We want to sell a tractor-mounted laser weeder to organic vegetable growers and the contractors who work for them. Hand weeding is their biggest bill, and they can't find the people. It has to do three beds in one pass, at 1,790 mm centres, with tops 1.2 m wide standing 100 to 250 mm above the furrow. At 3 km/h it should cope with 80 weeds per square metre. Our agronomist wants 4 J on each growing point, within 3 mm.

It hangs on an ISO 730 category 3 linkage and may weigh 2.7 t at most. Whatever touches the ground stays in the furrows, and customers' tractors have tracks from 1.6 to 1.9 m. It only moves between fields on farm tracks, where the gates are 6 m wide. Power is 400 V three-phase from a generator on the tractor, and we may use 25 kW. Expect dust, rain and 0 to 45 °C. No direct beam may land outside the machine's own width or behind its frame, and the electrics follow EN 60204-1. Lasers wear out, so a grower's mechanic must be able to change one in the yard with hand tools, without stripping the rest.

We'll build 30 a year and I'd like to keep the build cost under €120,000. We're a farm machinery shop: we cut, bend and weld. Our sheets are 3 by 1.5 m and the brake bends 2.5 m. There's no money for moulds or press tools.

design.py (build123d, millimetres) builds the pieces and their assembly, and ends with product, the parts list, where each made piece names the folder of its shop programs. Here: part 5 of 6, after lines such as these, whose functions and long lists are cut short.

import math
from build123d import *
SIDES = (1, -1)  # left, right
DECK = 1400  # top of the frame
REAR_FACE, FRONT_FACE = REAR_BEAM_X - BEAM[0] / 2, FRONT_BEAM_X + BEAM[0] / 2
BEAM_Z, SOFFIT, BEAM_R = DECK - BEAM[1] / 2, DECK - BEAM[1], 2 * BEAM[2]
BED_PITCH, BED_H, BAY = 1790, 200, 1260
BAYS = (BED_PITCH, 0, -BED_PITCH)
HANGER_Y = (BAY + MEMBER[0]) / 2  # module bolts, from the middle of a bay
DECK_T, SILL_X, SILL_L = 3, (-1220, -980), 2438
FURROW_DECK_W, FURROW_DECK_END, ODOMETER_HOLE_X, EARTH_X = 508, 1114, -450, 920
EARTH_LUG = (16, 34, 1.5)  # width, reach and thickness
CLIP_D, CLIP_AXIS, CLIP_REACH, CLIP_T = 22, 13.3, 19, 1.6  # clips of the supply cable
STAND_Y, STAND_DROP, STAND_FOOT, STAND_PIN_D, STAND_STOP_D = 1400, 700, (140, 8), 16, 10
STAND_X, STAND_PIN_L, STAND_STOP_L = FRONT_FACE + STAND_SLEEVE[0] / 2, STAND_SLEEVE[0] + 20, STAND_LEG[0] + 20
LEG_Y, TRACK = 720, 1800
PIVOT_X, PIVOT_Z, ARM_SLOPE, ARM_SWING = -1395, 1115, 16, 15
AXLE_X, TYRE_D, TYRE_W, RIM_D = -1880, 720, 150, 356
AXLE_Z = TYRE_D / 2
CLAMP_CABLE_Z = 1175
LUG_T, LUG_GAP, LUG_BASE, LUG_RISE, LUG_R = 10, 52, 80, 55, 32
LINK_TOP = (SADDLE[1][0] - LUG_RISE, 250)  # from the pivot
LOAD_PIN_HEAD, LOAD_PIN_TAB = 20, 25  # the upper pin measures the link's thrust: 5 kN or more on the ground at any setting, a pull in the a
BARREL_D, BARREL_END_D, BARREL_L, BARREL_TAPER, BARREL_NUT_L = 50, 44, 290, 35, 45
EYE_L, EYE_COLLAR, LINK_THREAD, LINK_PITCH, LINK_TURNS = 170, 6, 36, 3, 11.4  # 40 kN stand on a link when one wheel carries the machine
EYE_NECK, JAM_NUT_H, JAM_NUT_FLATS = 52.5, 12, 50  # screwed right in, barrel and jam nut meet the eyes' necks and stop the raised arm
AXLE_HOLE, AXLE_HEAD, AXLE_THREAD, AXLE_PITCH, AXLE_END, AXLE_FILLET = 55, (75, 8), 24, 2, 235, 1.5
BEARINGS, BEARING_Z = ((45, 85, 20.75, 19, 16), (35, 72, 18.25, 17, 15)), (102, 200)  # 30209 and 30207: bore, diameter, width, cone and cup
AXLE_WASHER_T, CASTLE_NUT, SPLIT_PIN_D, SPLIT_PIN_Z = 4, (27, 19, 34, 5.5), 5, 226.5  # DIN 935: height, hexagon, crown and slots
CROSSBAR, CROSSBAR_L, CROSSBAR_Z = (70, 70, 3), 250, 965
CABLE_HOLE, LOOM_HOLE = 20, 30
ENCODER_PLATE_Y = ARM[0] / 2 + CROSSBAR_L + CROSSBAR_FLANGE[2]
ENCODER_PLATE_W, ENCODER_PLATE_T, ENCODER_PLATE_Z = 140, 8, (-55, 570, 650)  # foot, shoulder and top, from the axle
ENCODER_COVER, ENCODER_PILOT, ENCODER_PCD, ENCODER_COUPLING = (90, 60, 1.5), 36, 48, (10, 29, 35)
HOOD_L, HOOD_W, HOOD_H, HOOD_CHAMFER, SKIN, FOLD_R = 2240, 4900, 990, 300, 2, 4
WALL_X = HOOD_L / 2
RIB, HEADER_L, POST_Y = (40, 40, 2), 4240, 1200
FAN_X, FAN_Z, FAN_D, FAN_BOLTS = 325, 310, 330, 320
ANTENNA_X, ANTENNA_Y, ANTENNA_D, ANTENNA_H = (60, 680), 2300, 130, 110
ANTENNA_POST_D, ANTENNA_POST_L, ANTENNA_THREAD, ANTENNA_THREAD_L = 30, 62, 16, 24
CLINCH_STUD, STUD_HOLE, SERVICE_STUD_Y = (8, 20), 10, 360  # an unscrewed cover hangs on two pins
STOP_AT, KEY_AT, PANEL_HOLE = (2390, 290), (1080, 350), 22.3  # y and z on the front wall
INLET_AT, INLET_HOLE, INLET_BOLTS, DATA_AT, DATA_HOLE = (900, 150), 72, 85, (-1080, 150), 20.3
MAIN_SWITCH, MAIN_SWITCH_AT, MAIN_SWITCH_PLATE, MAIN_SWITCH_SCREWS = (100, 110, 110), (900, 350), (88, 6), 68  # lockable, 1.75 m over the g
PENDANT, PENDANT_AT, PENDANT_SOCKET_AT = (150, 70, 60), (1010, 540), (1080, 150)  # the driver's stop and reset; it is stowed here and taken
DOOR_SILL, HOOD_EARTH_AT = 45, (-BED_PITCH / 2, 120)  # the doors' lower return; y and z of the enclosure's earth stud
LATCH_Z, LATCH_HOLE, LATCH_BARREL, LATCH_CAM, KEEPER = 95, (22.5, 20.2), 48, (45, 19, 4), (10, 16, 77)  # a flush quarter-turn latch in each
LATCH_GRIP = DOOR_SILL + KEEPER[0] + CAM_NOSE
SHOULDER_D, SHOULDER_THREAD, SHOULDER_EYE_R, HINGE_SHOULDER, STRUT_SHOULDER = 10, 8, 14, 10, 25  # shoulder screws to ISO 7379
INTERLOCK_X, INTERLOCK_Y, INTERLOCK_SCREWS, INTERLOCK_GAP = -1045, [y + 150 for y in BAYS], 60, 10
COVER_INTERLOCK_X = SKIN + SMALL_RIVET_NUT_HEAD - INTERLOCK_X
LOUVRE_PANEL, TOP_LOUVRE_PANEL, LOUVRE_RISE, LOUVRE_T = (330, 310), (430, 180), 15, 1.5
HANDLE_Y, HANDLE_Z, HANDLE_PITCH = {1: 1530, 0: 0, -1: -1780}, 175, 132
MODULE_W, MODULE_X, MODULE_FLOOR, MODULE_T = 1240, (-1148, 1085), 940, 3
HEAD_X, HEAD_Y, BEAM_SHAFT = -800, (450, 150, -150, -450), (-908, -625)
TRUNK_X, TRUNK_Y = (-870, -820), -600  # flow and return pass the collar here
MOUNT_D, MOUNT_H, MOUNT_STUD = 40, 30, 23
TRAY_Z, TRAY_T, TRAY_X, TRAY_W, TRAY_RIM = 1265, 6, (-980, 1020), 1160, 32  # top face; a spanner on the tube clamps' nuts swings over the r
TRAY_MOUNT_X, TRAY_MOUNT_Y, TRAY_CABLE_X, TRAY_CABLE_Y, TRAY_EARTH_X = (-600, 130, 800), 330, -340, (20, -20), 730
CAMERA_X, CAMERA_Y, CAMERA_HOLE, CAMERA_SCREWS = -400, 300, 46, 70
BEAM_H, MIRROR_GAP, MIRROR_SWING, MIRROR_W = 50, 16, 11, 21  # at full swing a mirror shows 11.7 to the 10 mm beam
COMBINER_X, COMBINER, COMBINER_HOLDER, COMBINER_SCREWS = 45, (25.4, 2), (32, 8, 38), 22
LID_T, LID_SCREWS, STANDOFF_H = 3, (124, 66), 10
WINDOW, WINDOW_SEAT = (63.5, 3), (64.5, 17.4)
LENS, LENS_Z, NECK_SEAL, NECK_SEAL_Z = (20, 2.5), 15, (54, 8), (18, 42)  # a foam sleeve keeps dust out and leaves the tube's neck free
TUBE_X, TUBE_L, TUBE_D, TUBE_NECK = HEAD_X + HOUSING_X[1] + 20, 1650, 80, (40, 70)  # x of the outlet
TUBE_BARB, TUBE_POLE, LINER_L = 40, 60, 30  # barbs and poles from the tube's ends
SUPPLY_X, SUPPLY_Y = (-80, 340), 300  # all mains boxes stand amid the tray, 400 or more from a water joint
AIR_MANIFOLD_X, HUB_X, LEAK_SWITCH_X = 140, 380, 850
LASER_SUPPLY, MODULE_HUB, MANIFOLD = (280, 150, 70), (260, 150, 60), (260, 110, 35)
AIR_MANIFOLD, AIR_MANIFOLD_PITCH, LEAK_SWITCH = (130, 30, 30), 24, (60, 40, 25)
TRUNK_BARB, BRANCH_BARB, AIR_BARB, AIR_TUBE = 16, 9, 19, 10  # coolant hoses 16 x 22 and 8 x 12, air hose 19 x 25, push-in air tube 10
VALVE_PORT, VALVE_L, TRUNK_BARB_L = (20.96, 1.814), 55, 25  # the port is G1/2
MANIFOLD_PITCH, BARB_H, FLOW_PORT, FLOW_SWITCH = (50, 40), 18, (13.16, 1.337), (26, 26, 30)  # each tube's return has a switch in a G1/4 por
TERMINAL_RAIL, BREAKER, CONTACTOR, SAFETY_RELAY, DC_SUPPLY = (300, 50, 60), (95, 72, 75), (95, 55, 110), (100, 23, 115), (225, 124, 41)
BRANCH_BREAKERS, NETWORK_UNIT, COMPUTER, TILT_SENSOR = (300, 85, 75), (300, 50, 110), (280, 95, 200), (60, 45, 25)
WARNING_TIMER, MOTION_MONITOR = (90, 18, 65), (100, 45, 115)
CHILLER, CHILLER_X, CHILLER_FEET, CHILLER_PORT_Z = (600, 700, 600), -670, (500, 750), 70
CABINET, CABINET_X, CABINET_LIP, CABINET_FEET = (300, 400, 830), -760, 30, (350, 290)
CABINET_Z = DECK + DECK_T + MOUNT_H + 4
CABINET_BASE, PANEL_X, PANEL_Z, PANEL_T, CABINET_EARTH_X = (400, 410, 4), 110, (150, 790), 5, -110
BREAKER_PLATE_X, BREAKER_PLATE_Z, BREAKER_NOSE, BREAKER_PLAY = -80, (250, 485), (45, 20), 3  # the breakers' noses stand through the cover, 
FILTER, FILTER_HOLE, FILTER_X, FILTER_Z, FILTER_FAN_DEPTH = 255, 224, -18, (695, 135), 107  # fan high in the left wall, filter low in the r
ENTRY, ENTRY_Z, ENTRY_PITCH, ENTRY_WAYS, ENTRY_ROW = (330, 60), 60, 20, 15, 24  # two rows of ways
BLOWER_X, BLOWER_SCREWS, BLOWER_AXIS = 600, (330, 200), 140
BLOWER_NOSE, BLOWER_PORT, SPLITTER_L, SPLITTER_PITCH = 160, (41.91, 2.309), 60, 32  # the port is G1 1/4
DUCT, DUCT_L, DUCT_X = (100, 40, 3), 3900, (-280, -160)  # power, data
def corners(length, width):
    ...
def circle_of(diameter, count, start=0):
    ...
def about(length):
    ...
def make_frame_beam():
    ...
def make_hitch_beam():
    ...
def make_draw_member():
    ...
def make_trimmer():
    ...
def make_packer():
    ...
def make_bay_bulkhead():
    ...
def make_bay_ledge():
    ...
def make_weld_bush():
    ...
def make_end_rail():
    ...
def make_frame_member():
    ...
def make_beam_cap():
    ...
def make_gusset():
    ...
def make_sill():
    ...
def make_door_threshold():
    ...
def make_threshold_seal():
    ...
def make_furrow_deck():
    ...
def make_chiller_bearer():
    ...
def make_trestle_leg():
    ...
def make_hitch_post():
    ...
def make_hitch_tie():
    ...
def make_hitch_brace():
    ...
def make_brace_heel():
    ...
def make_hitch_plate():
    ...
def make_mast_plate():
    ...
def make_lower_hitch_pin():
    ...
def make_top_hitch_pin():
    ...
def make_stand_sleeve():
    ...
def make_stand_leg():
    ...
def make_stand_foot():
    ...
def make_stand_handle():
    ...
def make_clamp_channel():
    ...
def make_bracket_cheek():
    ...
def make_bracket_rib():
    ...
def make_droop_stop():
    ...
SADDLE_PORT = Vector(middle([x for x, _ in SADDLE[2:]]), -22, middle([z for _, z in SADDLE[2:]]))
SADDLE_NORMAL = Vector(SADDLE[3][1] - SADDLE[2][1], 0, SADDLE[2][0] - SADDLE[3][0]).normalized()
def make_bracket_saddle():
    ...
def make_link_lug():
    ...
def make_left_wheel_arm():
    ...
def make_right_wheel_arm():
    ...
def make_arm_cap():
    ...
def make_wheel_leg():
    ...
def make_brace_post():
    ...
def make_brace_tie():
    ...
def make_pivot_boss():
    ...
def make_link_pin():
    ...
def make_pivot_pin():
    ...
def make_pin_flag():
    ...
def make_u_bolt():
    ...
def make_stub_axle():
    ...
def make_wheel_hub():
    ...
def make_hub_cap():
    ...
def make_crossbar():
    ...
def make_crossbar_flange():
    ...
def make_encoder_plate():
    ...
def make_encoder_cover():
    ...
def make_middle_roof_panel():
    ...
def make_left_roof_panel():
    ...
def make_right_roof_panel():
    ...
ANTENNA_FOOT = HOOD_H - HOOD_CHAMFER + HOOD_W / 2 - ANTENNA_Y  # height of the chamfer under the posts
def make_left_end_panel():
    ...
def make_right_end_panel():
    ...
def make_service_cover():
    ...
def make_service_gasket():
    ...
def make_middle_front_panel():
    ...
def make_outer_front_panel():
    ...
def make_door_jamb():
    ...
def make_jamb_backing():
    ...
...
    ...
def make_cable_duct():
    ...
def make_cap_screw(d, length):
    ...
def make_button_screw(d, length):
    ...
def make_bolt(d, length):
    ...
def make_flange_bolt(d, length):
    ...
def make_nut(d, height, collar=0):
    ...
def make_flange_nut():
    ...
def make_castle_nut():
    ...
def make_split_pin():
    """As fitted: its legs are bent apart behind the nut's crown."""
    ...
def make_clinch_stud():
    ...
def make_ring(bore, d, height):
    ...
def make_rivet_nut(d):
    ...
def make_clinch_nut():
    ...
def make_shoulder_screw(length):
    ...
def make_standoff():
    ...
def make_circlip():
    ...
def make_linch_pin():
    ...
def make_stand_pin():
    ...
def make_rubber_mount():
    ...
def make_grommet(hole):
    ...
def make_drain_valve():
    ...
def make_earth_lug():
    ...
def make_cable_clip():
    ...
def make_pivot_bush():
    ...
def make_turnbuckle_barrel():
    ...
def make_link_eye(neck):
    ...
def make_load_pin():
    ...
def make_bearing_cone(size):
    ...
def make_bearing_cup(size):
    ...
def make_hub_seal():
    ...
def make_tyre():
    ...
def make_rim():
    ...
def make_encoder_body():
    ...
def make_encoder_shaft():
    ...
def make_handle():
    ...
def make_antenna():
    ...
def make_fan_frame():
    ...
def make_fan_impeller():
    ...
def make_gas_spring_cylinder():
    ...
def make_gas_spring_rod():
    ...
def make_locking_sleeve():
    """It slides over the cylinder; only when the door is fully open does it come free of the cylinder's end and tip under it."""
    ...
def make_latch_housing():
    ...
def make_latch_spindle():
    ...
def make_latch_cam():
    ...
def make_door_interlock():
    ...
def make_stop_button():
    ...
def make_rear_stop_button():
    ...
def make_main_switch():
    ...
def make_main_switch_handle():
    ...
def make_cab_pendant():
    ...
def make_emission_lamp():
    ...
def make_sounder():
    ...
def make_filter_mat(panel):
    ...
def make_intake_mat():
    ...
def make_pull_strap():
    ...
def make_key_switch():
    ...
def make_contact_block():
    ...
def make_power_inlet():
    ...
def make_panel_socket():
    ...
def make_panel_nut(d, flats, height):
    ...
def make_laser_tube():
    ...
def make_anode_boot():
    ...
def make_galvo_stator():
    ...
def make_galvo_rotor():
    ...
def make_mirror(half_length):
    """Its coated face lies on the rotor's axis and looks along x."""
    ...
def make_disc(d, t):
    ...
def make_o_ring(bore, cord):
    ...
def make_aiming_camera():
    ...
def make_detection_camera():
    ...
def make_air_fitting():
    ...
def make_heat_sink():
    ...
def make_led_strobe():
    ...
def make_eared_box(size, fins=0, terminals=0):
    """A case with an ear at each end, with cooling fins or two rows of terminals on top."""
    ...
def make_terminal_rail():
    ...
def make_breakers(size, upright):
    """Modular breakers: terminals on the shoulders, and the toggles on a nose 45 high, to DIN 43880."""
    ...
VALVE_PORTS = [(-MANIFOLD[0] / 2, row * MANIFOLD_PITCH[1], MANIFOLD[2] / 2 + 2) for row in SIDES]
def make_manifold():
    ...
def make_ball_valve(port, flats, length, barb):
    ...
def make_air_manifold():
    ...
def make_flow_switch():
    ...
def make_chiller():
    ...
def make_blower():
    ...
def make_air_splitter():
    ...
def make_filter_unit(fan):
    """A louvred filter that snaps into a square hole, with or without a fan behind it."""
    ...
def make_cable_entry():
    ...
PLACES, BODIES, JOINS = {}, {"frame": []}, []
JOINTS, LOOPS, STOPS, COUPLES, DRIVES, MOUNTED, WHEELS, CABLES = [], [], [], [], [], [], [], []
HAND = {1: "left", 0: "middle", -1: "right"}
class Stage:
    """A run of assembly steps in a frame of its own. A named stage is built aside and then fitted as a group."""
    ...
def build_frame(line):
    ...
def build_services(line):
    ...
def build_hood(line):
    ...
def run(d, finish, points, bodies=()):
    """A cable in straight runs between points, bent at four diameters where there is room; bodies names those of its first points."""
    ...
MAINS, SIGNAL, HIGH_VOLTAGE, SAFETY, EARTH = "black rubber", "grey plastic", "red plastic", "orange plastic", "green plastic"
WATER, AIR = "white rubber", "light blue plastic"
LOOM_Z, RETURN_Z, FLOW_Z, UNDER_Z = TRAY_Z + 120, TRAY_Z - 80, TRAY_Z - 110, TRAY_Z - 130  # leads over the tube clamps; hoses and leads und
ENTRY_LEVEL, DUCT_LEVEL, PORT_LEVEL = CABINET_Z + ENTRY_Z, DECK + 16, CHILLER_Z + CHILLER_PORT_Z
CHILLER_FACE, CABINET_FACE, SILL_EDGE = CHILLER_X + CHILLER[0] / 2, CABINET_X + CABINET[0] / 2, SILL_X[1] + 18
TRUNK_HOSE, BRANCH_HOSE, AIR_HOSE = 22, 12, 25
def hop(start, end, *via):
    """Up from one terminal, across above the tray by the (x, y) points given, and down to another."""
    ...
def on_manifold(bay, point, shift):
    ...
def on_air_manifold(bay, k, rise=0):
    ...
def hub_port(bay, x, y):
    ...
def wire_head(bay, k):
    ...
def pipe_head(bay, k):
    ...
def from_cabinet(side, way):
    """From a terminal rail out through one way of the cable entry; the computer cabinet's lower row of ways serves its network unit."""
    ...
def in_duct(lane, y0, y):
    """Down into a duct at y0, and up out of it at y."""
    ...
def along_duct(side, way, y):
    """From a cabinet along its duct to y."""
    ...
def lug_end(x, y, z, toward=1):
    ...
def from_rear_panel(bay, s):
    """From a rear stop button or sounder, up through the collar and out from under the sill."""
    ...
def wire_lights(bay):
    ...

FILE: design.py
def wire_module(bay, way):
    for k in range(len(HEAD_Y)):
        wire_head(bay, k)
        pipe_head(bay, k)
    wire_lights(bay)
    centre = bay + MIRROR_GAP
    for s in SIDES:
        port, y = hub_port(bay, -112, s * 40), bay + s * CAMERA_Y
        run(6, SIGNAL, [port, (*port[:2], LOOM_Z), (port[0], y, LOOM_Z), (CAMERA_X + 70, y, LOOM_Z), (CAMERA_X + 70, y, TRAY_Z + 30), (CAMERA_X + 25, y, TRAY_Z + 30)])
        terminal = (SUPPLY_X[0] + DC_SUPPLY[0] / 2 - 10, centre + 3 * s * DC_SUPPLY[1] / 8, TRAY_Z + DC_SUPPLY[2])
        run(*((8, MAINS) if s > 0 else (11, SIGNAL)), hop(hub_port(bay, -120, s * 62), terminal))
    for side, k, d, finish, port in ((1, 0, 14, MAINS, hub_port(bay, 110, 30)), (1, 2, 11, SIGNAL, hub_port(bay, 80, 58)), (-1, 0, 7, SIGNAL, hub_port(bay, 80, -30))):
        run(d, finish, [*along_duct(side, way + k, port[1]), (*port[:2], ENTRY_LEVEL), port])
    lug, port = lug_end(TRAY_EARTH_X, centre, TRAY_Z, -1), hub_port(bay, 124, 0)
    run(5.5, EARTH, [lug, (lug[0] - 25, *lug[1:]), (lug[0] - 25, lug[1], LOOM_Z), (*port[:2], LOOM_Z), port])
    x, edge = TUBE_X + 2 * TUBE_BARB, TRAY_W / 2 - 30  # the leak switch's sensing cable lies on the tray, between the water joints and the mains boxes
    ring = [(LEAK_SWITCH_X, centre + LEAK_SWITCH[1] / 2), (LEAK_SWITCH_X, bay + edge), (x, bay + edge), (x, bay - edge), (LEAK_SWITCH_X, bay - edge), (LEAK_SWITCH_X, centre - LEAK_SWITCH[1] / 2)]
    run(5, SAFETY, [(*point, TRAY_Z + 2.5) for point in ring])
    feed = along_duct(1, way + 1, bay - 120)
    run(11, MAINS, [*feed, (*feed[-1][:2], PORT_LEVEL), (CHILLER_FACE, feed[-1][1], PORT_LEVEL)])
    wall = bay + TRUNK_Y
    for x, port, rise, inset in zip(TRUNK_X[::-1], VALVE_PORTS, (0, 40), (0, 100)):
        u, _, z = valve = on_manifold(bay, port, (-VALVE_L - TRUNK_BARB_L, 0, 0))
        run(TRUNK_HOSE, WATER, [(x, bay - CHILLER[1] / 2 - TRUNK_BARB_L, PORT_LEVEL), (x, wall, PORT_LEVEL), (x, wall, z + rise), (u, wall + inset, z), valve])
    inlet, y, z = on_air_manifold(bay, 0, BARB_H), SPLITTER_PITCH * bay / BED_PITCH - BED_PITCH / 2, DECK + DECK_T + BLOWER_AXIS
    lane = inlet[0] + 30 * (bay != 0)
    run(AIR_HOSE, AIR, [(BLOWER_X - BLOWER_NOSE - SPLITTER_L, y, z), (lane, y, z), (*inlet[:2], z + 60 * (bay > 0)), inlet])


def gear_face(side, gear, k, shift):
    _, size, y, z, _ = gear[k]
    return CABINET_X + PANEL_X - size[2], side * BED_PITCH / 2 + y + shift[0], CABINET_Z + z + shift[1]

def wire_cabinet(side, gear, links):
    """Wires between the devices on a mounting plate, each a loop from the face of one to the face of the next."""
    proud = CABINET_X + PANEL_X - max(size[2] for _, size, *_ in gear)
    for d, finish, *ends in links:
        (a, b), x = [gear_face(side, gear, *end) for end in ends], proud - 4 * d - 2
        run(d, finish, [a, (x, *a[1:]), (x, *b[1:]), b])
    lug, terminal = lug_end(CABINET_X + CABINET_EARTH_X, side * BED_PITCH / 2, CABINET_Z), gear_face(side, gear, 0, (0, -14))
    run(5.5, EARTH, [lug, (lug[0] + 25, *lug[1:]), (lug[0] + 25, *terminal[1:]), terminal])
    terminal, fan = gear_face(side, gear, 0, (40, 0)), (CABINET_X + FILTER_X, side * BED_PITCH / 2 + CABINET[1] / 2 - FILTER_FAN_DEPTH, CABINET_Z + FILTER_Z[0] - 72)
    run(5, MAINS, [terminal, (proud - 50, *terminal[1:]), (proud - 50, terminal[1], fan[2]), (fan[0], terminal[1], fan[2]), fan])


def wire_breakers():
    """They are wired from above and below, round the edges of their plate."""
    x, behind = CABINET_X + BREAKER_PLATE_X - 35, CABINET_X + BREAKER_PLATE_X + 50
    main, branch = ([CABINET_Z + z + v for v in about(size[not upright])] for _, size, _, z, upright in BREAKER_GEAR)
    _, y, z = rail = gear_face(1, POWER_GEAR, 0, (BREAKER_GEAR[0][2], 0))
    run(10, MAINS, [rail, (behind, y, z), (behind, y, main[1] + 70), (x, y, main[1] + 70), (x, y, main[1])])
    run(10, MAINS, [(x, y, main[0]), (x, y, branch[1])])
    for d, k, shift in ((9, 0, (90, 0)), (10, 1, (15, 38)), (6, 5, (-100, 45))):
        _, y, z = end = gear_face(1, POWER_GEAR, k, shift)
        run(d, MAINS, [(x, y, branch[k > 0]), (x, y, z), end])


def wire_wheel_leg(s, ways):
    y, furrow = s * LEG_Y, s * BED_PITCH / 2
    plug = y + s * (ENCODER_PLATE_Y + ENCODER_PLATE_T + 30)
    odometer = [(AXLE_X, plug, AXLE_Z + 41), (AXLE_X, plug, CROSSBAR_Z), (AXLE_X, y, CROSSBAR_Z), (PIVOT_X - 150, y, PIVOT_Z - 5), (REAR_FACE - 70, y, CLAMP_CABLE_Z)]
    plug = Vector(PIVOT_X + LINK_TOP[0], y - LUG_GAP / 2 - LUG_T - LOAD_PIN_HEAD - 12, PIVOT_Z + LINK_TOP[1])
    outside, inside = (Vector(PIVOT_X, y, PIVOT_Z) + SADDLE_PORT + SADDLE_NORMAL * reach for reach in (40, -124))
    pin = [plug, plug + (0, -25, 0), (outside.X, plug.Y - 25, outside.Z), outside, inside, (inside.X, y - 7, CLAMP_CABLE_Z)]
    for d, lead, v, way, bodies in ((6, odometer, 0, ways[0], [f"{HAND[s]} arm"] * 4), (5, pin, -7, ways[1], ())):
        under = [(MODULE_X[0], y + v, CLAMP_CABLE_Z), (ODOMETER_HOLE_X, furrow + v, CLAMP_CABLE_Z), (ODOMETER_HOLE_X, furrow + v, ENTRY_LEVEL - 40)]
        run(d, SIGNAL, [*lead, *under, *(along_duct(-1, way, furrow + v) if s > 0 else from_cabinet(-1, way))[::-1]], bodies)


def wire_stop_loop():
    """Two channels in series: pendant, key switch, front stop buttons, covers, rear stop buttons, doors, and each bay's chiller alarm and leak switch."""
    wall, low = WALL_X - SKIN - 45, DECK + 35
    key, left, right = (wall, KEY_AT[0], DECK + KEY_AT[1]), *[(wall, s * STOP_AT[0], DECK + STOP_AT[1]) for s in SIDES]
    covers = [(COVER_INTERLOCK_X - 14, y, low) for y in BAYS]
    front, rear, lane = covers[0][0] - 35, INTERLOCK_X + 49, DUCT_X[1] + 42
    foot, high = HOOD_W / 2 - SKIN - RIB[0] / 2, DECK + 55  # along the end walls' foot tubes
    socket, gland = (WALL_X - 18, PENDANT_SOCKET_AT[0], DECK + PENDANT_SOCKET_AT[1]), (WALL_X + PENDANT[2] / 2, PENDANT_AT[0], DECK + PENDANT_AT[1] - PENDANT[0] / 2 - 20)
    run(8, SAFETY, [gland, (*gland[:2], gland[2] - 80), (WALL_X + 90, socket[1], socket[2] + 80), (WALL_X + 90, *socket[1:]), (WALL_X + 6, *socket[1:])])
    start = from_cabinet(1, 14)
    run(6, SAFETY, [*start, (front, start[0][1], ENTRY_LEVEL), (front, *socket[1:]), socket])
    chain = [socket, key, left, *covers, right]
    for a, b in zip(chain, chain[1:]):
        run(6, SAFETY, [a, (front, *a[1:]), *[(front, y, low) for _, y, z in (a, b) if z > low and a[1] != b[1]], (front, *b[1:]), b])
    buttons = [from_rear_panel(bay, s) for bay in about(2 * BED_PITCH) for s in SIDES[::-1]]
    run(6, SAFETY, [right, (front, *right[1:]), (front, -foot, high), (SILL_EDGE, -foot, high), *buttons[0][::-1]])
    for (a, *_), (b, *_) in (buttons[:2], buttons[2:]):
        run(6, SAFETY, [a, *[(a[0] + 28, y, z) for y, z in (a[1:], (a[1], SOFFIT - 25), (b[1], SOFFIT - 25), b[1:])], b])
    chain = [buttons[1], *[[(INTERLOCK_X + 14, y, low), (rear, y, low)] for y in INTERLOCK_Y[::-1]], buttons[2]]
    for a, b in zip(chain, chain[1:]):
        run(6, SAFETY, [*a, *b[::-1]])
    alarms = [[(CHILLER_FACE, y - 200, PORT_LEVEL), (lane, y - 200, PORT_LEVEL)] for y in BAYS]
    leaks = [[(LEAK_SWITCH_X, y + MIRROR_GAP, TRAY_Z + LEAK_SWITCH[2]), (LEAK_SWITCH_X, y + MIRROR_GAP, ENTRY_LEVEL), (LEAK_SWITCH_X - 200, y - 220, ENTRY_LEVEL)] for y in BAYS]
    run(6, SAFETY, [*buttons[3], (SILL_EDGE, foot, high), (lane, foot, high), (lane, alarms[0][0][1], ENTRY_LEVEL), *alarms[0][::-1]])
    for alarm, leak, onward in zip(alarms, leaks, [*alarms[1:], from_cabinet(1, 13)]):
        run(6, SAFETY, [*alarm, (lane, alarm[0][1], ENTRY_LEVEL), *leak[::-1]])
        run(6, SAFETY, [*leak, *in_duct(lane, leak[-1][1], onward[0][1]), *onward[::-1]])


def wire_machine():
    for bay, way in zip(BAYS, (10, 4, 1)):
        wire_module(bay, way)
    (y, z), back = MAIN_SWITCH_AT, WALL_X - SKIN - MAIN_SWITCH[2]
    inlet, line, load = (WALL_X - 45, INLET_AT[0], DECK + INLET_AT[1]), (back, y, DECK + z - 20), (back, y + 30, DECK + z + 20)
    run(CLIP_D, MAINS, [inlet, (back - 100, *inlet[1:]), (back - 100, *line[1:]), line])
    start = from_cabinet(1, ENTRY_WAYS // 2)
    y, z = (BED_PITCH + BLOWER_SCREWS[1]) / 2 - CLIP_REACH, DECK + DECK_T + CLIP_AXIS
    run(CLIP_D, MAINS, [*start, (100, start[0][1], ENTRY_LEVEL), (340, y, z), (back - 140, y, z), (back - 140, *load[1:]), load])
    start = from_cabinet(-1, 2)
    run(7, SIGNAL, [*start, (200, start[0][1], ENTRY_LEVEL), (400, DATA_AT[0], DECK + DATA_AT[1]), (WALL_X - 18, DATA_AT[0], DECK + DATA_AT[1])])
    lug, z = lug_end(EARTH_X, BED_PITCH / 2, DECK + DECK_T), DECK + INLET_AT[1] - 24
    run(5.5, EARTH, [(*inlet[:2], z), (lug[0] + 75, inlet[1], z), (lug[0] + 75, *lug[1:]), lug])
    lug, x = lug_end(EARTH_X, HOOD_EARTH_AT[0], DECK + DECK_T), WALL_X - SKIN - 4.5
    run(5.5, EARTH, [(x, lug[1], DECK + HOOD_EARTH_AT[1] - EARTH_LUG[1]), (x, lug[1], DECK + 58), (lug[0] + 60, lug[1], DECK + 58), (lug[0] + 60, *lug[1:]), lug])
    for d, finish, way, other in ((11, MAINS, 9, 28), (8, SIGNAL, 23, 27), (7, SAFETY, 21, 26)):  # 230 V, 24 V and the motion monitor's outputs, from rail to rail
        target = from_cabinet(-1, other)
        run(d, finish, [*along_duct(1, way, target[0][1]), *target[::-1]])
    y = -BED_PITCH / 2 + 160
    run(8, MAINS, [*along_duct(1, 8, y), (BLOWER_X + 60, y, ENTRY_LEVEL - 50), (BLOWER_X + 60, 55 - BED_PITCH / 2, ENTRY_LEVEL - 50)])
    y = SKIN + 110 - HOOD_W / 2
    run(7, MAINS, [*along_duct(1, 0, y + 40), (FAN_X, y + 40, ENTRY_LEVEL), (FAN_X, y + 40, DECK + FAN_Z), (FAN_X, y, DECK + FAN_Z)])
    for way, x in zip((11, 12), ANTENNA_X):
        end, foot = HOOD_W / 2 - 50, DECK + ANTENNA_FOOT
        run(5, MAINS, [*along_duct(-1, way, end), (x, end, ENTRY_LEVEL), (x, end, foot - 180), (x, ANTENNA_Y, foot - 80), (x, ANTENNA_Y, foot + ANTENNA_POST_L)])
    for s, ways, way in zip(SIDES, ((24, 23), (20, 19)), (15, 16)):
        wire_wheel_leg(s, ways)
        *start, (x, y, z) = from_cabinet(1, way)
        run(5, SIGNAL, [*start, (x, y, z), (x, HANGER_Y, z), (SILL_EDGE, HANGER_Y, DECK + 55), *from_rear_panel(0, s)[::-1]])
    wire_stop_loop()
    wire_breakers()
    wire_cabinet(1, POWER_GEAR, [(9, MAINS, (1, (0, -38)), (2, (0, -38))), (10, MAINS, (2, (0, 38)), (0, (-70, 0))), (4, SAFETY, (0, (-100, 0)), (3, (0, -40))),
                                 (4, SAFETY, (3, (0, 40)), (1, (-18, 38))), (4, SAFETY, (3, (0, 40)), (2, (-18, 38))), (4, SAFETY, (3, (0, 40)), (4, (0, 35))),
                                 (4, SIGNAL, (4, (0, -35)), (0, (-140, 0))), (6, SIGNAL, (5, (-100, -15)), (0, (-120, 0)))])
    wire_cabinet(-1, COMPUTER_GEAR, [*[(d, finish, (source, (COMPUTER_GEAR[k][2] + y, 0)), (k, (y, -120))) for k in (2, 3, 4) for d, finish, source, y in ((7, MAINS, 0, 20), (6, SIGNAL, 1, -20))],
                                     (7, SIGNAL, (0, (-45, 0)), (1, (-45, 0))), (4, SIGNAL, (1, (55, 0)), (5, (0, 0))), (8, SAFETY, (0, (-65, 0)), (6, (0, -40)))])


LINE = Stage()
build_frame(LINE)
build_services(LINE)
build_hood(LINE)
wire_machine()


def placed(piece, part):
    return [place * part for place in PLACES[piece]]


def made(material, finish, *names):
    return {name: {"folder": name.lower().replace(" ", "_").replace("-", "_"), "material": material, "finish": finish} for name in names}


def bought(what, material, finish, grams, threads=()):
    return {"bought": what, "material": material, "finish": finish, "grams": grams, **({"threads": list(threads)} if threads else {})}


def thread(male, d, pitch, z0, z1, x=0, y=0, **words):
    return {"male": male, "d": d, "pitch": pitch, "from": [x, y, z0], "to": [x, y, z1], **words}


def tapped_along_x(d, pitch, x, depth, y, z):
    return {"male": False, "d": d, "pitch": pitch, "from": [x, y, z], "to": [x + depth, y, z]}


def aim(step):
    """Every mirror jumps to another weed."""
    mirrors = [drive["joint"] for drive in DRIVES if drive["joint"].endswith("mirror")]
    return {name: round(MIRROR_SWING * math.sin(2.4 * step + 1.3 * k), 1) for k, name in enumerate(mirrors)}


def each_door(part, angle):
    return {f"{hand} door{part}": angle for hand in HAND.values()}


BLUE, WHITE, GREY = "#2f9cf0 paint", "#eceeec paint", "light grey paint"

if __name__ == "__main__":
    assembly = Compound(children=[
        *placed("Frame beam", make_frame_beam()),  # Frame beam
        *placed("Hitch beam", make_hitch_beam()),  # Hitch beam
        *placed("End rail", make_end_rail()),  # End rail
        *placed("Frame member", make_frame_member()),  # Frame member
        *placed("Draw member", make_draw_member()),  # Draw member
        *placed("Trimmer", make_trimmer()),  # Trimmer
        *placed("Packer", make_packer()),  # Packer
        *placed("Bay ledge", make_bay_ledge()),  # Bay ledge
        *placed("Bay bulkhead", make_bay_bulkhead()),  # Bay bulkhead
        *placed("Weld bush", make_weld_bush()),  # Weld bush
        *placed("Stand sleeve", make_stand_sleeve()),  # Stand sleeve
        *placed("Stand leg", make_stand_leg()),  # Stand leg
        *placed("Clamp channel", make_clamp_channel()),  # Clamp channel
        *placed("Bracket saddle", make_bracket_saddle()),  # Bracket saddle
        *placed("Hitch post", make_hitch_post()),  # Hitch post
        *placed("Hitch tie", make_hitch_tie()),  # Hitch tie
        *placed("Hitch brace", make_hitch_brace()),  # Hitch brace
        *placed("Brace heel", make_brace_heel()),  # Brace heel
        *placed("Hitch plate", make_hitch_plate()),  # Hitch plate
        *placed("Mast plate", make_mast_plate()),  # Mast plate
        *placed("Bracket cheek", make_bracket_cheek()),  # Bracket cheek
        *placed("Bracket rib", make_bracket_rib()),  # Bracket rib
        *placed("Link lug", make_link_lug()),  # Link lug
        *placed("Left wheel arm", make_left_wheel_arm()),  # Left wheel arm
        *placed("Right wheel arm", make_right_wheel_arm()),  # Right wheel arm
        *placed("Wheel leg", make_wheel_leg()),  # Wheel leg
        *placed("Pivot boss", make_pivot_boss()),  # Pivot boss
        *placed("Beam cap", make_beam_cap()),  # Beam cap
        *placed("Gusset", make_gusset()),  # Gusset
        *placed("Sill", make_sill()),  # Sill
        *placed("Door threshold", make_door_threshold()),  # Door threshold
        *placed("Furrow deck", make_furrow_deck()),  # Furrow deck
        *placed("Chiller bearer", make_chiller_bearer()),  # Chiller bearer
        *placed("Trestle leg", make_trestle_leg()),  # Trestle leg
        *placed("Stand foot", make_stand_foot()),  # Stand foot
        *placed("Stand handle", make_stand_handle()),  # Stand handle
        *placed("Droop stop", make_droop_stop()),  # Droop stop
        *placed("Arm cap", make_arm_cap()),  # Arm cap
        *placed("Brace post", make_brace_post()),  # Brace post
        *placed("Brace tie", make_brace_tie()),  # Brace tie
        *placed("Crossbar", make_crossbar()),  # Crossbar
        *placed("Crossbar flange", make_crossbar_flange()),  # Crossbar flange
        *placed("Encoder plate", make_encoder_plate()),  # Encoder plate
        *placed("Left module side", make_left_module_side()),  # Left module side
        *placed("Right module side", make_right_module_side()),  # Right module side
        *placed("Tray bearer", make_tray_bearer()),  # Tray bearer
        *placed("Mount stool", make_mount_stool()),  # Mount stool
        *placed("Manifold bearer", make_manifold_bearer()),  # Manifold bearer
        *placed("Encoder cover", make_encoder_cover()),  # Encoder cover
        *placed("Module front", make_module_front()),  # Module front
        *placed("Module hatch", make_module_hatch()),  # Module hatch
        *placed("Lower cover", make_lower_cover()),  # Lower cover
        *placed("Middle roof panel", make_middle_roof_panel()),  # Middle roof panel
        *placed("Left roof panel", make_left_roof_panel()),  # Left roof panel
        *placed("Right roof panel", make_right_roof_panel()),  # Right roof panel
        *placed("Left end panel", make_left_end_panel()),  # Left end panel
        *placed("Right end panel", make_right_end_panel()),  # Right end panel
        *placed("Middle front panel", make_middle_front_panel()),  # Middle front panel
        *placed("Outer front panel", make_outer_front_panel()),  # Outer front panel
        *placed("Service cover", make_service_cover()),  # Service cover
        *placed("Door jamb", make_door_jamb()),  # Door jamb
        *placed("Jamb backing", make_jamb_backing()),  # Jamb backing
        *placed("Vent cap", make_vent_cap()),  # Vent cap
        *placed("Vent spout", make_vent_spout()),  # Vent spout
        *placed("Middle door", make_middle_door()),  # Middle door
        *placed("Left door", make_left_door()),  # Left door
        *placed("Right door", make_right_door()),  # Right door
        *placed("Louvre panel", make_louvre_panel()),  # Louvre panel
        *placed("Top louvre panel", make_top_louvre_panel()),  # Top louvre panel
        *placed("Intake louvre", make_intake_louvre()),  # Intake louvre
        *placed("Header", make_header()),  # Header
        *placed("Roof bow", make_roof_bow()),  # Roof bow
        *placed("Wall post", make_wall_post()),  # Wall post
        *placed("Front base rail", make_front_base_rail()),  # Front base rail
        *placed("Rear base rail", make_rear_base_rail()),  # Rear base rail
        *placed("Vent collar", make_vent_collar()),  # Vent collar
        *placed("Antenna post", make_antenna_post()),  # Antenna post
        *placed("Antenna backing", make_antenna_backing()),  # Antenna backing
        *placed("Strut anchor", make_strut_anchor()),  # Strut anchor
        *placed("Door stile", make_door_stile()),  # Door stile
        *placed("Hinge lug", make_hinge_lug()),  # Hinge lug
        *placed("Latch keeper", make_latch_keeper()),  # Latch keeper
        *placed("Cabinet shell", make_cabinet_shell()),  # Cabinet shell
        *placed("Cabinet lip", make_cabinet_lip()),  # Cabinet lip
        *placed("Cabinet top", make_cabinet_top()),  # Cabinet top
        *placed("Cabinet cover", make_cabinet_cover()),  # Cabinet cover
        *placed("Power cabinet cover", make_power_cabinet_cover()),  # Power cabinet cover
        *placed("Cabinet base", make_cabinet_base()),  # Cabinet base
        *placed("Power mounting plate", make_power_mounting_plate()),  # Power mounting plate
        *placed("Computer mounting plate", make_computer_mounting_plate()),  # Computer mounting plate
        *placed("Breaker plate", make_breaker_plate()),  # Breaker plate
        *placed("Lower hitch pin", make_lower_hitch_pin()),  # Lower hitch pin
        *placed("Top hitch pin", make_top_hitch_pin()),  # Top hitch pin
        *placed("Link pin", make_link_pin()),  # Link pin
        *placed("Pivot pin", make_pivot_pin()),  # Pivot pin
        *placed("U-bolt", make_u_bolt()),  # U-bolt
        *placed("Pin flag", make_pin_flag()),  # Pin flag
        *placed("Stub axle", make_stub_axle()),  # Stub axle
        *placed("Wheel hub", make_wheel_hub()),  # Wheel hub
        *placed("Scan housing", make_scan_housing()),  # Scan housing
        *placed("Combiner holder", make_combiner_holder()),  # Combiner holder
        *placed("Head seat", make_head_seat()),  # Head seat
        *placed("Air nozzle", make_air_nozzle()),  # Air nozzle
        *placed("Laser coupler", make_laser_coupler()),  # Laser coupler
        *placed("Hub cap", make_hub_cap()),  # Hub cap
        *placed("Tube clamp", make_tube_clamp()),  # Tube clamp
        *placed("Optical tray", make_optical_tray()),  # Optical tray
        *placed("Tray rib", make_tray_rib()),  # Tray rib
        *placed("Cross rib", make_cross_rib()),  # Cross rib
        *placed("Module collar", make_module_collar()),  # Module collar
        *placed("Beam stop", make_beam_stop()),  # Beam stop
        *placed("Rear beam stop", make_rear_beam_stop()),  # Rear beam stop
        *placed("Housing lid", make_housing_lid()),  # Housing lid
        *placed("Chiller plenum", make_chiller_plenum()),  # Chiller plenum
        *placed("Light bar", make_light_bar()),  # Light bar
        *placed("Cable duct", make_cable_duct()),  # Cable duct
        *placed("Tube liner", make_tube_liner()),  # Tube liner
        *placed("Lid gasket", make_lid_gasket()),  # Lid gasket
        *placed("Cabinet gasket", make_cabinet_gasket()),  # Cabinet gasket
        *placed("Service gasket", make_service_gasket()),  # Service gasket
        *placed("Plenum seal", make_plenum_seal()),  # Plenum seal
        *placed("Neck seal", make_neck_seal()),  # Neck seal
        *placed("Tray seal", make_tray_seal()),  # Tray seal
        *placed("Bay gasket", make_bay_gasket()),  # Bay gasket
        *placed("Threshold seal", make_threshold_seal()),  # Threshold seal
        *placed("Post seal", make_post_seal()),  # Post seal
        *placed("Jamb seal", make_jamb_seal()),  # Jamb seal
        *placed("Middle top seal", make_middle_top_seal()),  # Middle top seal
        *placed("Outer top seal", make_outer_top_seal()),  # Outer top seal
        *placed("Head board", make_head_board()),  # Head board
        *placed("Threadlock screw M3x8", make_cap_screw(3, 8)),  # Threadlock screw M3x8
        *placed("Threadlock screw M3x12", make_cap_screw(3, 12)),  # Threadlock screw M3x12
        *placed("Threadlock screw M3x35", make_cap_screw(3, 35)),  # Threadlock screw M3x35
        *placed("Threadlock screw M5x12", make_cap_screw(5, 12)),  # Threadlock screw M5x12
        *placed("Screw M5x16", make_cap_screw(5, 16)),  # Screw M5x16
        *placed("Threadlock screw M5x35", make_cap_screw(5, 35)),  # Threadlock screw M5x35
        *placed("Threadlock button screw M5x8", make_button_screw(5, 8)),  # Threadlock button screw M5x8
        *placed("Threadlock button screw M5x10", make_button_screw(5, 10)),  # Threadlock button screw M5x10
        *placed("Threadlock button screw M5x16", make_button_screw(5, 16)),  # Threadlock button screw M5x16
        *placed("Threadlock button screw M6x12", make_button_screw(6, 12)),  # Threadlock button screw M6x12
        *placed("Threadlock wheel bolt", make_bolt(14, 20)),  # Threadlock wheel bolt
        *placed("Lock nut M20", make_nut(20, 18, 6)),  # Lock nut M20
        *placed("Lock nut M5", make_nut(5, 4.7, 1.5)),  # Lock nut M5
        *placed("Axle nut", make_castle_nut()),  # Axle nut
        *placed("Split pin", make_split_pin()),  # Split pin
        *placed("Axle washer", make_ring(25, 44, AXLE_WASHER_T)),  # Axle washer
        *placed("Clinch nut", make_clinch_nut()),  # Clinch nut
        *placed("Window seal", make_o_ring(60, 2)),  # Window seal
        *placed("Flange bolt M8x16", make_flange_bolt(8, 16)),  # Flange bolt M8x16
        *placed("Flange bolt M8x70", make_flange_bolt(8, 70)),  # Flange bolt M8x70
        *placed("Flange bolt M10x35", make_flange_bolt(10, 35)),  # Flange bolt M10x35
        *placed("Flange nut M8", make_flange_nut()),  # Flange nut M8
        *placed("Rivet nut", make_rivet_nut(10)),  # Rivet nut
        *placed("Small rivet nut", make_rivet_nut(5)),  # Small rivet nut
        *placed("Hinge screw", make_shoulder_screw(HINGE_SHOULDER)),  # Hinge screw
        *placed("Gas spring screw", make_shoulder_screw(STRUT_SHOULDER)),  # Gas spring screw
        *placed("Standoff", make_standoff()),  # Standoff
        *placed("Circlip", make_circlip()),  # Circlip
        *placed("Linch pin", make_linch_pin()),  # Linch pin
        *placed("Stand pin", make_stand_pin()),  # Stand pin
        *placed("Stand stop pin", make_ring(6, STAND_STOP_D, STAND_STOP_L)),  # Stand stop pin
        *placed("Clinch stud", make_clinch_stud()),  # Clinch stud
        *placed("Clinch pin", make_clinch_stud()),  # Clinch pin
        *placed("Rubber mount", make_rubber_mount()),  # Rubber mount
        *placed("Small grommet", make_grommet(CABLE_HOLE)),  # Small grommet
        *placed("Large grommet", make_grommet(LOOM_HOLE)),  # Large grommet
        *placed("Drain valve", make_drain_valve()),  # Drain valve
        *placed("Earth lug", make_earth_lug()),  # Earth lug
        *placed("Cable clip", make_cable_clip()),  # Cable clip
        *placed("Pivot bush", make_pivot_bush()),  # Pivot bush
        *placed("Turnbuckle barrel", make_turnbuckle_barrel()),  # Turnbuckle barrel
        *placed("Jam nut", make_panel_nut(LINK_THREAD, JAM_NUT_FLATS, JAM_NUT_H)),  # Jam nut
        *placed("Upper link eye", make_link_eye(EYE_NECK - JAM_NUT_H)),  # Upper link eye
        *placed("Lower link eye", make_link_eye(EYE_NECK)),  # Lower link eye
        *placed("Load pin", make_load_pin()),  # Load pin
        *placed("Large wheel bearing inner ring", make_bearing_cone(BEARINGS[0])),  # Large wheel bearing inner ring
        *placed("Large wheel bearing outer ring", make_bearing_cup(BEARINGS[0])),  # Large wheel bearing outer ring
        *placed("Small wheel bearing inner ring", make_bearing_cone(BEARINGS[1])),  # Small wheel bearing inner ring
        *placed("Small wheel bearing outer ring", make_bearing_cup(BEARINGS[1])),  # Small wheel bearing outer ring
        *placed("Hub seal", make_hub_seal()),  # Hub seal
        *placed("Tyre", make_tyre()),  # Tyre
        *placed("Rim", make_rim()),  # Rim
        *placed("Wheel encoder", make_encoder_body()),  # Wheel encoder
        *placed("Wheel encoder shaft", make_encoder_shaft()),  # Wheel encoder shaft
        *placed("Encoder coupling", make_ring(*ENCODER_COUPLING)),  # Encoder coupling
        *placed("Handle", make_handle()),  # Handle
        *placed("Pull strap", make_pull_strap()),  # Pull strap
        *placed("Filter mat", make_filter_mat(LOUVRE_PANEL)),  # Filter mat
        *placed("Top filter mat", make_filter_mat(TOP_LOUVRE_PANEL)),  # Top filter mat
        *placed("Intake mat", make_intake_mat()),  # Intake mat
        *placed("Antenna", make_antenna()),  # Antenna
        *placed("Fan frame", make_fan_frame()),  # Fan frame
        *placed("Fan impeller", make_fan_impeller()),  # Fan impeller
        *placed("Gas spring cylinder", make_gas_spring_cylinder()),  # Gas spring cylinder
        *placed("Gas spring rod", make_gas_spring_rod()),  # Gas spring rod
        *placed("Locking spring cylinder", make_gas_spring_cylinder()),  # Locking spring cylinder
        *placed("Locking spring rod", make_gas_spring_rod()),  # Locking spring rod
        *placed("Locking sleeve", make_locking_sleeve()),  # Locking sleeve
        *placed("Latch housing", make_latch_housing()),  # Latch housing
        *placed("Latch spindle", make_latch_spindle()),  # Latch spindle
        *placed("Latch cam", make_latch_cam()),  # Latch cam
        *placed("Latch nut", make_panel_nut(22, 27, 5)),  # Latch nut
        *placed("Door interlock", make_door_interlock()),  # Door interlock
        *placed("Stop button", make_stop_button()),  # Stop button
        *placed("Rear stop button", make_rear_stop_button()),  # Rear stop button
        *placed("Main switch", make_main_switch()),  # Main switch
        *placed("Main switch handle", make_main_switch_handle()),  # Main switch handle
        *placed("Cab pendant", make_cab_pendant()),  # Cab pendant
        *placed("Emission lamp", make_emission_lamp()),  # Emission lamp
        *placed("Sounder", make_sounder()),  # Sounder
        *placed("Lamp nut", make_panel_nut(22, 27, 5)),  # Lamp nut
        *placed("Key switch", make_key_switch()),  # Key switch
        *placed("Contact block", make_contact_block()),  # Contact block
        *placed("Power inlet", make_power_inlet()),  # Power inlet
        *placed("Data socket", make_panel_socket()),  # Data socket
        *placed("Pendant socket", make_panel_socket()),  # Pendant socket
        *placed("Socket nut", make_panel_nut(20, 24, 3)),  # Socket nut
        *placed("Laser tube", make_laser_tube()),  # Laser tube
        *placed("Anode boot", make_anode_boot()),  # Anode boot
        *placed("Galvo stator", make_galvo_stator()),  # Galvo stator
        *placed("Galvo rotor", make_galvo_rotor()),  # Galvo rotor
        *placed("First mirror", make_mirror(7)),  # First mirror
        *placed("Second mirror", make_mirror(14)),  # Second mirror
        *placed("Beam combiner", make_disc(*COMBINER)),  # Beam combiner
        *placed("Focusing lens", make_disc(*LENS)),  # Focusing lens
        *placed("Exit window", make_disc(*WINDOW)),  # Exit window
        *placed("Aiming camera", make_aiming_camera()),  # Aiming camera
        *placed("Detection camera", make_detection_camera()),  # Detection camera
        *placed("Air fitting", make_air_fitting()),  # Air fitting
        *placed("Heat sink", make_heat_sink()),  # Heat sink
        *placed("LED strobe", make_led_strobe()),  # LED strobe
        *placed("Laser supply", make_eared_box(LASER_SUPPLY, fins=8, terminals=4)),  # Laser supply
        *placed("Module hub", make_eared_box(MODULE_HUB, terminals=6)),  # Module hub
        *placed("Manifold", make_manifold()),  # Manifold
        *placed("Flow switch", make_flow_switch()),  # Flow switch
        *placed("Shut-off valve", make_ball_valve(VALVE_PORT[0], 27, VALVE_L, TRUNK_BARB)),  # Shut-off valve
        *placed("Drain cock", make_ball_valve(FLOW_PORT[0], 19, 25, BRANCH_BARB)),  # Drain cock
        *placed("Air manifold", make_air_manifold()),  # Air manifold
        *placed("Leak switch", make_eared_box(LEAK_SWITCH)),  # Leak switch
        *placed("Terminal rail", make_terminal_rail()),  # Terminal rail

        *placed("Main breaker", make_breakers(BREAKER, True)),  # Main breaker
        *placed("Branch breakers", make_breakers(BRANCH_BREAKERS, False)),  # Branch breakers
        *placed("Contactor", make_eared_box(CONTACTOR, terminals=3)),  # Contactor
        *placed("Safety relay", make_eared_box(SAFETY_RELAY, terminals=2)),  # Safety relay
        *placed("Warning timer", make_eared_box(WARNING_TIMER, terminals=1)),  # Warning timer
        *placed("Motion monitor", make_eared_box(MOTION_MONITOR, terminals=3)),  # Motion monitor
        *placed("Control supply", make_eared_box(DC_SUPPLY, fins=8, terminals=4)),  # Control supply
        *placed("Scanner supply", make_eared_box(DC_SUPPLY, fins=8, terminals=4)),  # Scanner supply
        *placed("Network unit", make_eared_box(NETWORK_UNIT, terminals=3)),  # Network unit
        *placed("Vision computer", make_eared_box(COMPUTER, fins=7)),  # Vision computer
        *placed("Tilt sensor", make_eared_box(TILT_SENSOR)),  # Tilt sensor
        *placed("Cable entry", make_cable_entry()),  # Cable entry
        *placed("Filter fan", make_filter_unit(True)),  # Filter fan
        *placed("Exit filter", make_filter_unit(False)),  # Exit filter
        *placed("Air splitter", make_air_splitter()),  # Air splitter
        *placed("Chiller", make_chiller()),  # Chiller
        *placed("Blower", make_blower()),  # Blower
    ])

    product = {
        "name": "Tractor-mounted laser weeding robot",
        "yearly": 30,
        "pieces": {
            **made("structural steel S355", BLUE, "Frame beam", "Hitch beam", "End rail", "Frame member", "Draw member", "Stand sleeve", "Stand leg", "Clamp channel",
                   "Bracket saddle", "Hitch post", "Hitch tie", "Hitch plate", "Mast plate", "Bracket cheek", "Link lug", "Left wheel arm", "Right wheel arm", "Wheel leg",
                   "Pivot boss", "Trimmer", "Packer", "Hitch brace", "Brace heel", "Bracket rib", "Weld bush"),
            **made("mild steel S235", BLUE, "Beam cap", "Gusset", "Sill", "Door threshold", "Furrow deck", "Chiller bearer", "Stand foot", "Droop stop", "Arm cap",
                   "Brace post", "Brace tie", "Crossbar", "Crossbar flange", "Encoder plate", "Left module side", "Right module side", "Tray bearer", "Bay ledge", "Stand handle",
                   "Trestle leg", "Mount stool", "Manifold bearer"),
            **made("steel DC01", BLUE, "Encoder cover", "Module front", "Module hatch", "Bay bulkhead"),
            **made("aluminium 5052-H32", BLUE, "Lower cover"),
            **made("steel DC01", WHITE, "Middle roof panel", "Left roof panel", "Right roof panel", "Left end panel", "Right end panel", "Middle front panel",
                   "Outer front panel", "Service cover", "Door jamb", "Vent cap", "Vent spout", "Middle door", "Left door", "Right door", "Louvre panel", "Top louvre panel",
                   "Intake louvre", "Jamb backing"),
            **made("mild steel S235", WHITE, "Header", "Roof bow", "Wall post", "Front base rail", "Rear base rail", "Vent collar", "Antenna post", "Antenna backing",
                   "Strut anchor"),
            **made("structural steel S355", WHITE, "Door stile", "Hinge lug", "Latch keeper"),
            **made("steel DC01", GREY, "Cabinet shell", "Cabinet lip", "Cabinet top", "Cabinet cover", "Power cabinet cover"),
            **made("mild steel S235", GREY, "Cabinet base", "Power mounting plate", "Computer mounting plate", "Breaker plate"),
            **made("alloy steel 42CrMo4", "zinc steel", "Lower hitch pin", "Top hitch pin", "Link pin", "Pivot pin"),
            **made("structural steel S355", "zinc steel", "U-bolt", "Pin flag"),
            **made("mild steel S235", "zinc steel", "Tube clamp"),
            **made("alloy steel 42CrMo4", GREY, "Stub axle"),
            **made("steel C45", "#c9c97a paint", "Wheel hub"),
            **made("aluminium 6061-T6", "black anodised aluminium", "Scan housing", "Combiner holder", "Head seat", "Air nozzle", "Laser coupler", "Hub cap"),
            **made("aluminium 5052-H32", "black anodised aluminium", "Beam stop", "Rear beam stop"),
            **made("aluminium 5052-H32", "aluminium", "Optical tray", "Tray rib", "Cross rib", "Housing lid", "Chiller plenum", "Module collar"),
            **made("aluminium 6063-T6", "aluminium", "Light bar", "Cable duct"),
            **made("foam", "black rubber", "Lid gasket", "Cabinet gasket", "Service gasket", "Plenum seal", "Neck seal", "Tray seal", "Bay gasket"),
            **made("foam", "light grey rubber", "Threshold seal", "Post seal", "Jamb seal"),
            **made("rubber EPDM", "light grey rubber", "Middle top seal", "Outer top seal"),
            **made("silicone", "black rubber", "Tube liner"),
            **made("FR4", "green", "Head board"),
            "Threadlock screw M3x8": {"bought": "ISO4762 M3x8", "finish": "zinc steel"},
            "Threadlock screw M3x12": {"bought": "ISO4762 M3x12", "finish": "zinc steel"},
            "Threadlock screw M3x35": {"bought": "ISO4762 M3x35", "finish": "zinc steel"},
            "Threadlock screw M5x12": {"bought": "ISO4762 M5x12", "finish": "zinc steel"},
            "Screw M5x16": {"bought": "ISO4762 M5x16", "finish": "zinc steel"},
            "Threadlock screw M5x35": {"bought": "ISO4762 M5x35", "finish": "zinc steel"},
            "Threadlock button screw M5x8": {"bought": "ISO7380 M5x8", "finish": "zinc steel"},
            "Threadlock button screw M5x10": {"bought": "ISO7380 M5x10", "finish": "zinc steel"},
            "Threadlock button screw M5x16": {"bought": "ISO7380 M5x16", "finish": "zinc steel"},
            "Threadlock button screw M6x12": {"bought": "ISO7380 M6x12", "finish": "zinc steel"},
            "Threadlock wheel bolt": {"bought": "ISO4017 M14x20"},
            "Lock nut M20": {"bought": "ISO7040 M20"},
            "Lock nut M5": {"bought": "ISO7040 M5"},
            "Axle washer": {"bought": "ISO7089 M24"},
            "Clinch nut": {"bought": "CLINCH M5"},
            "Window seal": {"bought": "ORING 60x2"},
            "Axle nut": bought("castle nut DIN 935 M24x2, class 8, zinc plated", "steel, class 8", "zinc steel", 118, [thread(False, AXLE_THREAD, AXLE_PITCH, 0, CASTLE_NUT[1])]),
            "Split pin": bought("opened split pin ISO1234 5 x 40, zinc-plated steel", "mild steel", "zinc steel", 6.7) | {"set": True},
            "Clinch stud": bought("self-clinching flush stud M8 x 20, zinc plated", "zinc steel", "zinc steel", 6.8, [thread(True, 8, 1.25, 1, CLINCH_STUD[1] - SKIN)]),
            "Clinch pin": bought("self-clinching flush pin 8 x 20, plain, zinc plated", "zinc steel", "zinc steel", 8),
            "Flange bolt M8x16": bought("serrated hex flange bolt M8 x 16, class 8.8, zinc plated, DIN 6921", "steel, class 8.8", "zinc steel", 15.5, [thread(True, 8, 1.25, 0, -16)]),
            "Flange bolt M8x70": bought("serrated hex flange bolt M8 x 70, fully threaded, class 8.8, zinc plated, DIN 6921", "steel, class 8.8", "zinc steel", 33, [thread(True, 8, 1.25, 0, -70)]),
            "Flange bolt M10x35": bought("serrated hex flange bolt M10 x 35, class 8.8, zinc plated, DIN 6921", "steel, class 8.8", "zinc steel", 36, [thread(True, 10, 1.5, 0, -35)]),
            "Flange nut M8": bought("serrated flange nut M8, class 8, zinc plated, DIN 6923", "steel, class 8", "zinc steel", 7.9, [thread(False, 8, 1.25, 0, 8)]),
            "Rivet nut": bought("blind rivet nut M10, flat head, sheet 3.5-6, steel", "zinc steel", "zinc steel", 11.4, [thread(False, 10, 1.5, -12.5, -22.5)]),
            "Small rivet nut": bought("blind rivet nut M5, flat head, sheet 0.5-3, steel", "zinc steel", "zinc steel", 2, [thread(False, 5, 0.8, -6.5, -12)]),
            "Hinge screw": bought("socket shoulder screw, shoulder 10 x 10, thread M8 with thread lock, zinc flake", "alloy steel", "zinc steel", 21, [thread(True, SHOULDER_THREAD, 1.25, -HINGE_SHOULDER, -HINGE_SHOULDER - 13)]),
            "Gas spring screw": bought("socket shoulder screw, shoulder 10 x 25, thread M8 with thread lock, zinc flake", "alloy steel", "zinc steel", 30, [thread(True, SHOULDER_THREAD, 1.25, -STRUT_SHOULDER, -STRUT_SHOULDER - 13)]),
            "Standoff": bought("male-female hexagon standoff M3 x 10 + 8 with thread lock, 5.5 across flats, stainless", "stainless steel", "stainless steel", 2.1, [thread(True, 3, 0.5, 0, -8), thread(False, 3, 0.5, STANDOFF_H, 2.5)]),
            "Circlip": bought("shaft circlip DIN 471 25 x 1.2, groove 23.9 x 1.3", "spring steel", "zinc steel", 1.9),
            "Linch pin": bought("linch pin clip 11 x 50 with spring ring, for category 3 hitch pins", "zinc steel", "zinc steel", 65),
            "Stand pin": bought("ball detent pin 16 x 100 with knob and tapered tip", "zinc steel", "zinc steel", 240),
            "Stand stop pin": bought("spring pin ISO 8752 10 x 90", "spring steel", "zinc steel", 35),
            "Rubber mount": bought("bonded anti-vibration mount 40 x 30, two M8 steel studs of 23 mm", "rubber", "black rubber", 93, [thread(True, 8, 1.25, 0, -MOUNT_STUD), thread(True, 8, 1.25, MOUNT_H, MOUNT_H + MOUNT_STUD)]),
            "Small grommet": bought("push-in cable grommet for a 20 mm hole, bore 12", "rubber EPDM", "black rubber", 3),
            "Large grommet": bought("push-in cable grommet for a 30 mm hole, bore 22", "rubber EPDM", "black rubber", 4),
            "Drain valve": bought("push-in duckbill drain grommet for a 12 mm hole", "rubber EPDM", "black rubber", 1),
            "Earth lug": bought("crimp cable lug 16 mm2 for an M8 earth stud, tinned", "copper", "tin", 8),
            "Cable clip": bought("cushioned loop clamp for a 22 mm cable, long tab, M5", "zinc steel", "zinc steel", 10.5),
            "Pivot bush": bought("flanged composite bush 40 x 44 x 26, flange 53", "steel, bronze and PTFE", "bronze", 63),
            "Turnbuckle barrel": bought("heavy tractor top link category 2, 395-530, with self-locking left and right lead screws M36x3, 90 kN", "zinc steel", "zinc steel", 1750, [thread(False, LINK_THREAD, LINK_PITCH, s * BARREL_L / 2, s * (BARREL_L / 2 - BARREL_NUT_L), hand=HAND[-s]) for s in SIDES]),
            "Jam nut": bought("heavy tractor top link category 2, 395-530, with self-locking left and right lead screws M36x3, 90 kN", "zinc steel", "zinc steel", 110, [thread(False, LINK_THREAD, LINK_PITCH, 0, JAM_NUT_H)]),
            "Upper link eye": bought("heavy tractor top link category 2, 395-530, with self-locking left and right lead screws M36x3, 90 kN", "zinc steel", "zinc steel", 1980, [thread(True, LINK_THREAD, LINK_PITCH, EYE_COLLAR - EYE_L, JAM_NUT_H - EYE_NECK)]),
            "Lower link eye": bought("heavy tractor top link category 2, 395-530, with self-locking left and right lead screws M36x3, 90 kN", "zinc steel", "zinc steel", 1980, [thread(True, LINK_THREAD, LINK_PITCH, EYE_COLLAR - EYE_L, -EYE_NECK, hand="left")]),
            "Load pin": bought("load measuring pin 25.4 x 73 with anchor tab and plug, two channels 4 to 20 mA, 24 V, range 50 kN, safe to 100 kN, IP67", "stainless steel", "stainless steel", 490),
            "Large wheel bearing inner ring": bought("tapered roller wheel bearing 30209 (45 x 85 x 20.75), C 66 kN", "bearing steel 100Cr6", "ground steel", 325),
            "Large wheel bearing outer ring": bought("tapered roller wheel bearing 30209 (45 x 85 x 20.75), C 66 kN", "bearing steel 100Cr6", "ground steel", 155),
            "Small wheel bearing inner ring": bought("tapered roller wheel bearing 30207 (35 x 72 x 18.25), C 51 kN", "bearing steel 100Cr6", "ground steel", 215),
            "Small wheel bearing outer ring": bought("tapered roller wheel bearing 30207 (35 x 72 x 18.25), C 51 kN", "bearing steel 100Cr6", "ground steel", 110),
            "Hub seal": bought("rotary shaft seal 55 x 85 x 8, type AS, nbr", "rubber NBR", "black rubber", 48),
            "Tyre": bought("industrial wheel 6.00-14, 10 plies, 720 x 150, 18 kN at walking pace, on a steel rim 5 x 140", "rubber", "#55585c rubber", 14000),
            "Rim": bought("industrial wheel 6.00-14, 10 plies, 720 x 150, 18 kN at walking pace, on a steel rim 5 x 140", "steel", "dark grey paint", 8000),
            "Wheel encoder": bought("incremental encoder 58 mm, 24 V, 5000 pulses, IP67", "aluminium", "aluminium", 280, [thread(False, 3, 0.5, 0, 8, x, y) for x, y in circle_of(ENCODER_PCD, 3, 90)]),
            "Wheel encoder shaft": bought("incremental encoder 58 mm, 24 V, 5000 pulses, IP67", "stainless steel", "stainless steel", 40),
            "Encoder coupling": bought("double-loop coupling 10/10 with clamp hubs, 29 x 35, for 2.5 mm of offset", "zinc steel", "zinc steel", 35),
            "Handle": bought("bow handle 132 mm, M6 inserts", "PA6-GF30", "black plastic", 70, [thread(False, 6, 1, 0, 12, x) for x in about(HANDLE_PITCH)]),
            "Pull strap": bought("door pull strap 20 x 450 with eyelet", "polyester webbing", "black", 14),
            "Filter mat": bought("washable air filter mat G3, 310 x 290 x 10, on self-adhesive hook tape", "polyester felt", "white", 20),
            "Top filter mat": bought("washable air filter mat G3, 410 x 160 x 10, on self-adhesive hook tape", "polyester felt", "white", 15),
            "Intake mat": bought("washable air filter mat G3, self-supporting, 355 x 308 x 15", "polyester felt", "white", 40),
            "Antenna": bought("GNSS dome antenna 130 mm, 5 V, hollow M16 stud", "ASA", "#b9b8b2 plastic", 480, [thread(True, ANTENNA_THREAD, 2, 0, -18)]),
            "Fan frame": bought("external rotor motor with 315 mm axial fan, 230 V 90 W, 1400 rpm, 1900 m3/h", "steel", "light grey paint", 3200, [thread(False, 6, 1, 0, 10, x, y) for x, y in corners(FAN_BOLTS, FAN_BOLTS)]),
            "Fan impeller": bought("external rotor motor with 315 mm axial fan, 230 V 90 W, 1400 rpm, 1900 m3/h", "steel", "light grey paint", 1100),
            "Gas spring cylinder": bought("gas spring 8/19 with wide eyes, stroke 300 with end stop and damping, length 718, 450 N", "steel", "black paint", 300),
            "Gas spring rod": bought("gas spring 8/19 with wide eyes, stroke 300 with end stop and damping, length 718, 450 N", "steel", "chrome", 215),
            "Locking spring cylinder": bought("gas spring 8/19 with wide eyes and locking sleeve 22 x 1, stroke 300 with end stop and damping, length 718, 450 N", "steel", "black paint", 300),
            "Locking spring rod": bought("gas spring 8/19 with wide eyes and locking sleeve 22 x 1, stroke 300 with end stop and damping, length 718, 450 N", "steel", "chrome", 215),
            "Locking sleeve": bought("gas spring 8/19 with wide eyes and locking sleeve 22 x 1, stroke 300 with end stop and damping, length 718, 450 N", "steel", "zinc steel", 190),
            "Latch housing": bought("quarter-turn latch 22 mm for a square key, with stops, detents and a sprung spindle, grip 63, 1500 N", "zinc", "#eceeec paint", 75, [thread(True, 22, 1.5, 0, -LATCH_BARREL)]),
            "Latch spindle": bought("quarter-turn latch 22 mm for a square key, with stops, detents and a sprung spindle, grip 63, 1500 N", "zinc", "#eceeec paint", 45, [thread(False, 6, 1, 0.5 - LATCH_GRIP - LATCH_CAM[2], 10 - LATCH_GRIP)]),
            "Latch cam": bought("cam 45 mm, cranked 8, for a quarter-turn latch, square 8", "zinc steel", "zinc steel", 36),
            "Latch nut": bought("hex lock nut M22x1.5, 27 across flats, 5 high", "zinc steel", "zinc steel", 10, [thread(False, 22, 1.5, 0, 5)]),
            "Door interlock": bought("inductive safety switch, 24 V, two channels, made by steel at 4 to 20 mm", "PBT", "yellow plastic", 160),
            "Stop button": bought("emergency stop button 22 mm, 40 mm head, twist release", "PA6", "red plastic", 45, [thread(True, 22, 1, 0, -13)]),
            "Rear stop button": bought("sealed emergency stop button 22 mm with two NC contacts, 24 V, 40 mm head, twist release, IP67", "PA6", "red plastic", 70, [thread(True, 22, 1.5, 0, -16)]),
            "Main switch": bought("four-pole switch-disconnector 400 V 63 A for panel mounting, in an insulated case", "PA6", "light grey plastic", 620, [thread(False, 5, 0.8, 0, 12, x, y) for x, y in corners(MAIN_SWITCH_SCREWS, MAIN_SWITCH_SCREWS)]),
            "Main switch handle": bought("rotary handle on an 88 mm plate, takes three padlocks when off, IP65", "PA6", "red plastic", 110),
            "Cab pendant": bought("pendant station 24 V with two-channel emergency stop, reset button and emission lamp, magnet base, 6 m coiled lead and plug, IP65", "PA6", "yellow plastic", 950),
            "Emission lamp": bought("flashing LED signal lamp 22 mm, 12 to 24 V 1 W, IP67", "PA6", "orange plastic", 30, [thread(True, 22, 1.5, 0, -16)]),
            "Sounder": bought("panel buzzer 22 mm, 90 dB, 24 V 0.5 W, IP67", "PA6", "black plastic", 30, [thread(True, 22, 1.5, 0, -16)]),
            "Lamp nut": bought("plastic lock nut M22x1.5, 27 across flats, 5 high", "PA6", "black plastic", 2, [thread(False, 22, 1.5, 0, 5)]),
            "Key switch": bought("panel key switch 22 mm, off and on, key free when off", "zinc", "chrome", 55, [thread(True, 22, 1, 0, -13)]),
            "Contact block": bought("contact block 2 NC + 1 NO, 24 V 3 A, with fixing ring M22 x 1", "PA6", "black plastic", 40, [thread(False, 22, 1, 0, 12)]),
            "Power inlet": bought("panel inlet connector IEC 60309, 400 V 63 A, five poles, IP67", "PA6", "red plastic", 650),
            "Data socket": bought("panel Ethernet socket M20, IP67", "PA6", "black plastic", 25, [thread(True, 20, 1.5, 0, -18)]),
            "Pendant socket": bought("panel socket M20, eight poles, 24 V 4 A, IP67", "PA6", "black plastic", 25, [thread(True, 20, 1.5, 0, -18)]),
            "Socket nut": bought("hex lock nut M20x1.5, 24 across flats, 3 high", "PA6", "black plastic", 2, [thread(False, 20, 1.5, 0, 3)]),
            "Laser tube": bought("sealed carbon dioxide laser tube, 150 W beam, 80 x 1650, water cooled", "glass", "clear", 4500),
            "Anode boot": bought("push-on insulating boot for a laser tube's anode, 40 kV", "silicone", "red rubber", 7),
            "Galvo stator": bought("moving-magnet galvanometer motor 22 mm, 15 V 2 A, 0.02 N m, coil 2.5 ohm, with 20-bit absolute optical encoder, BiSS-C", "steel", "black anodised aluminium", 130),
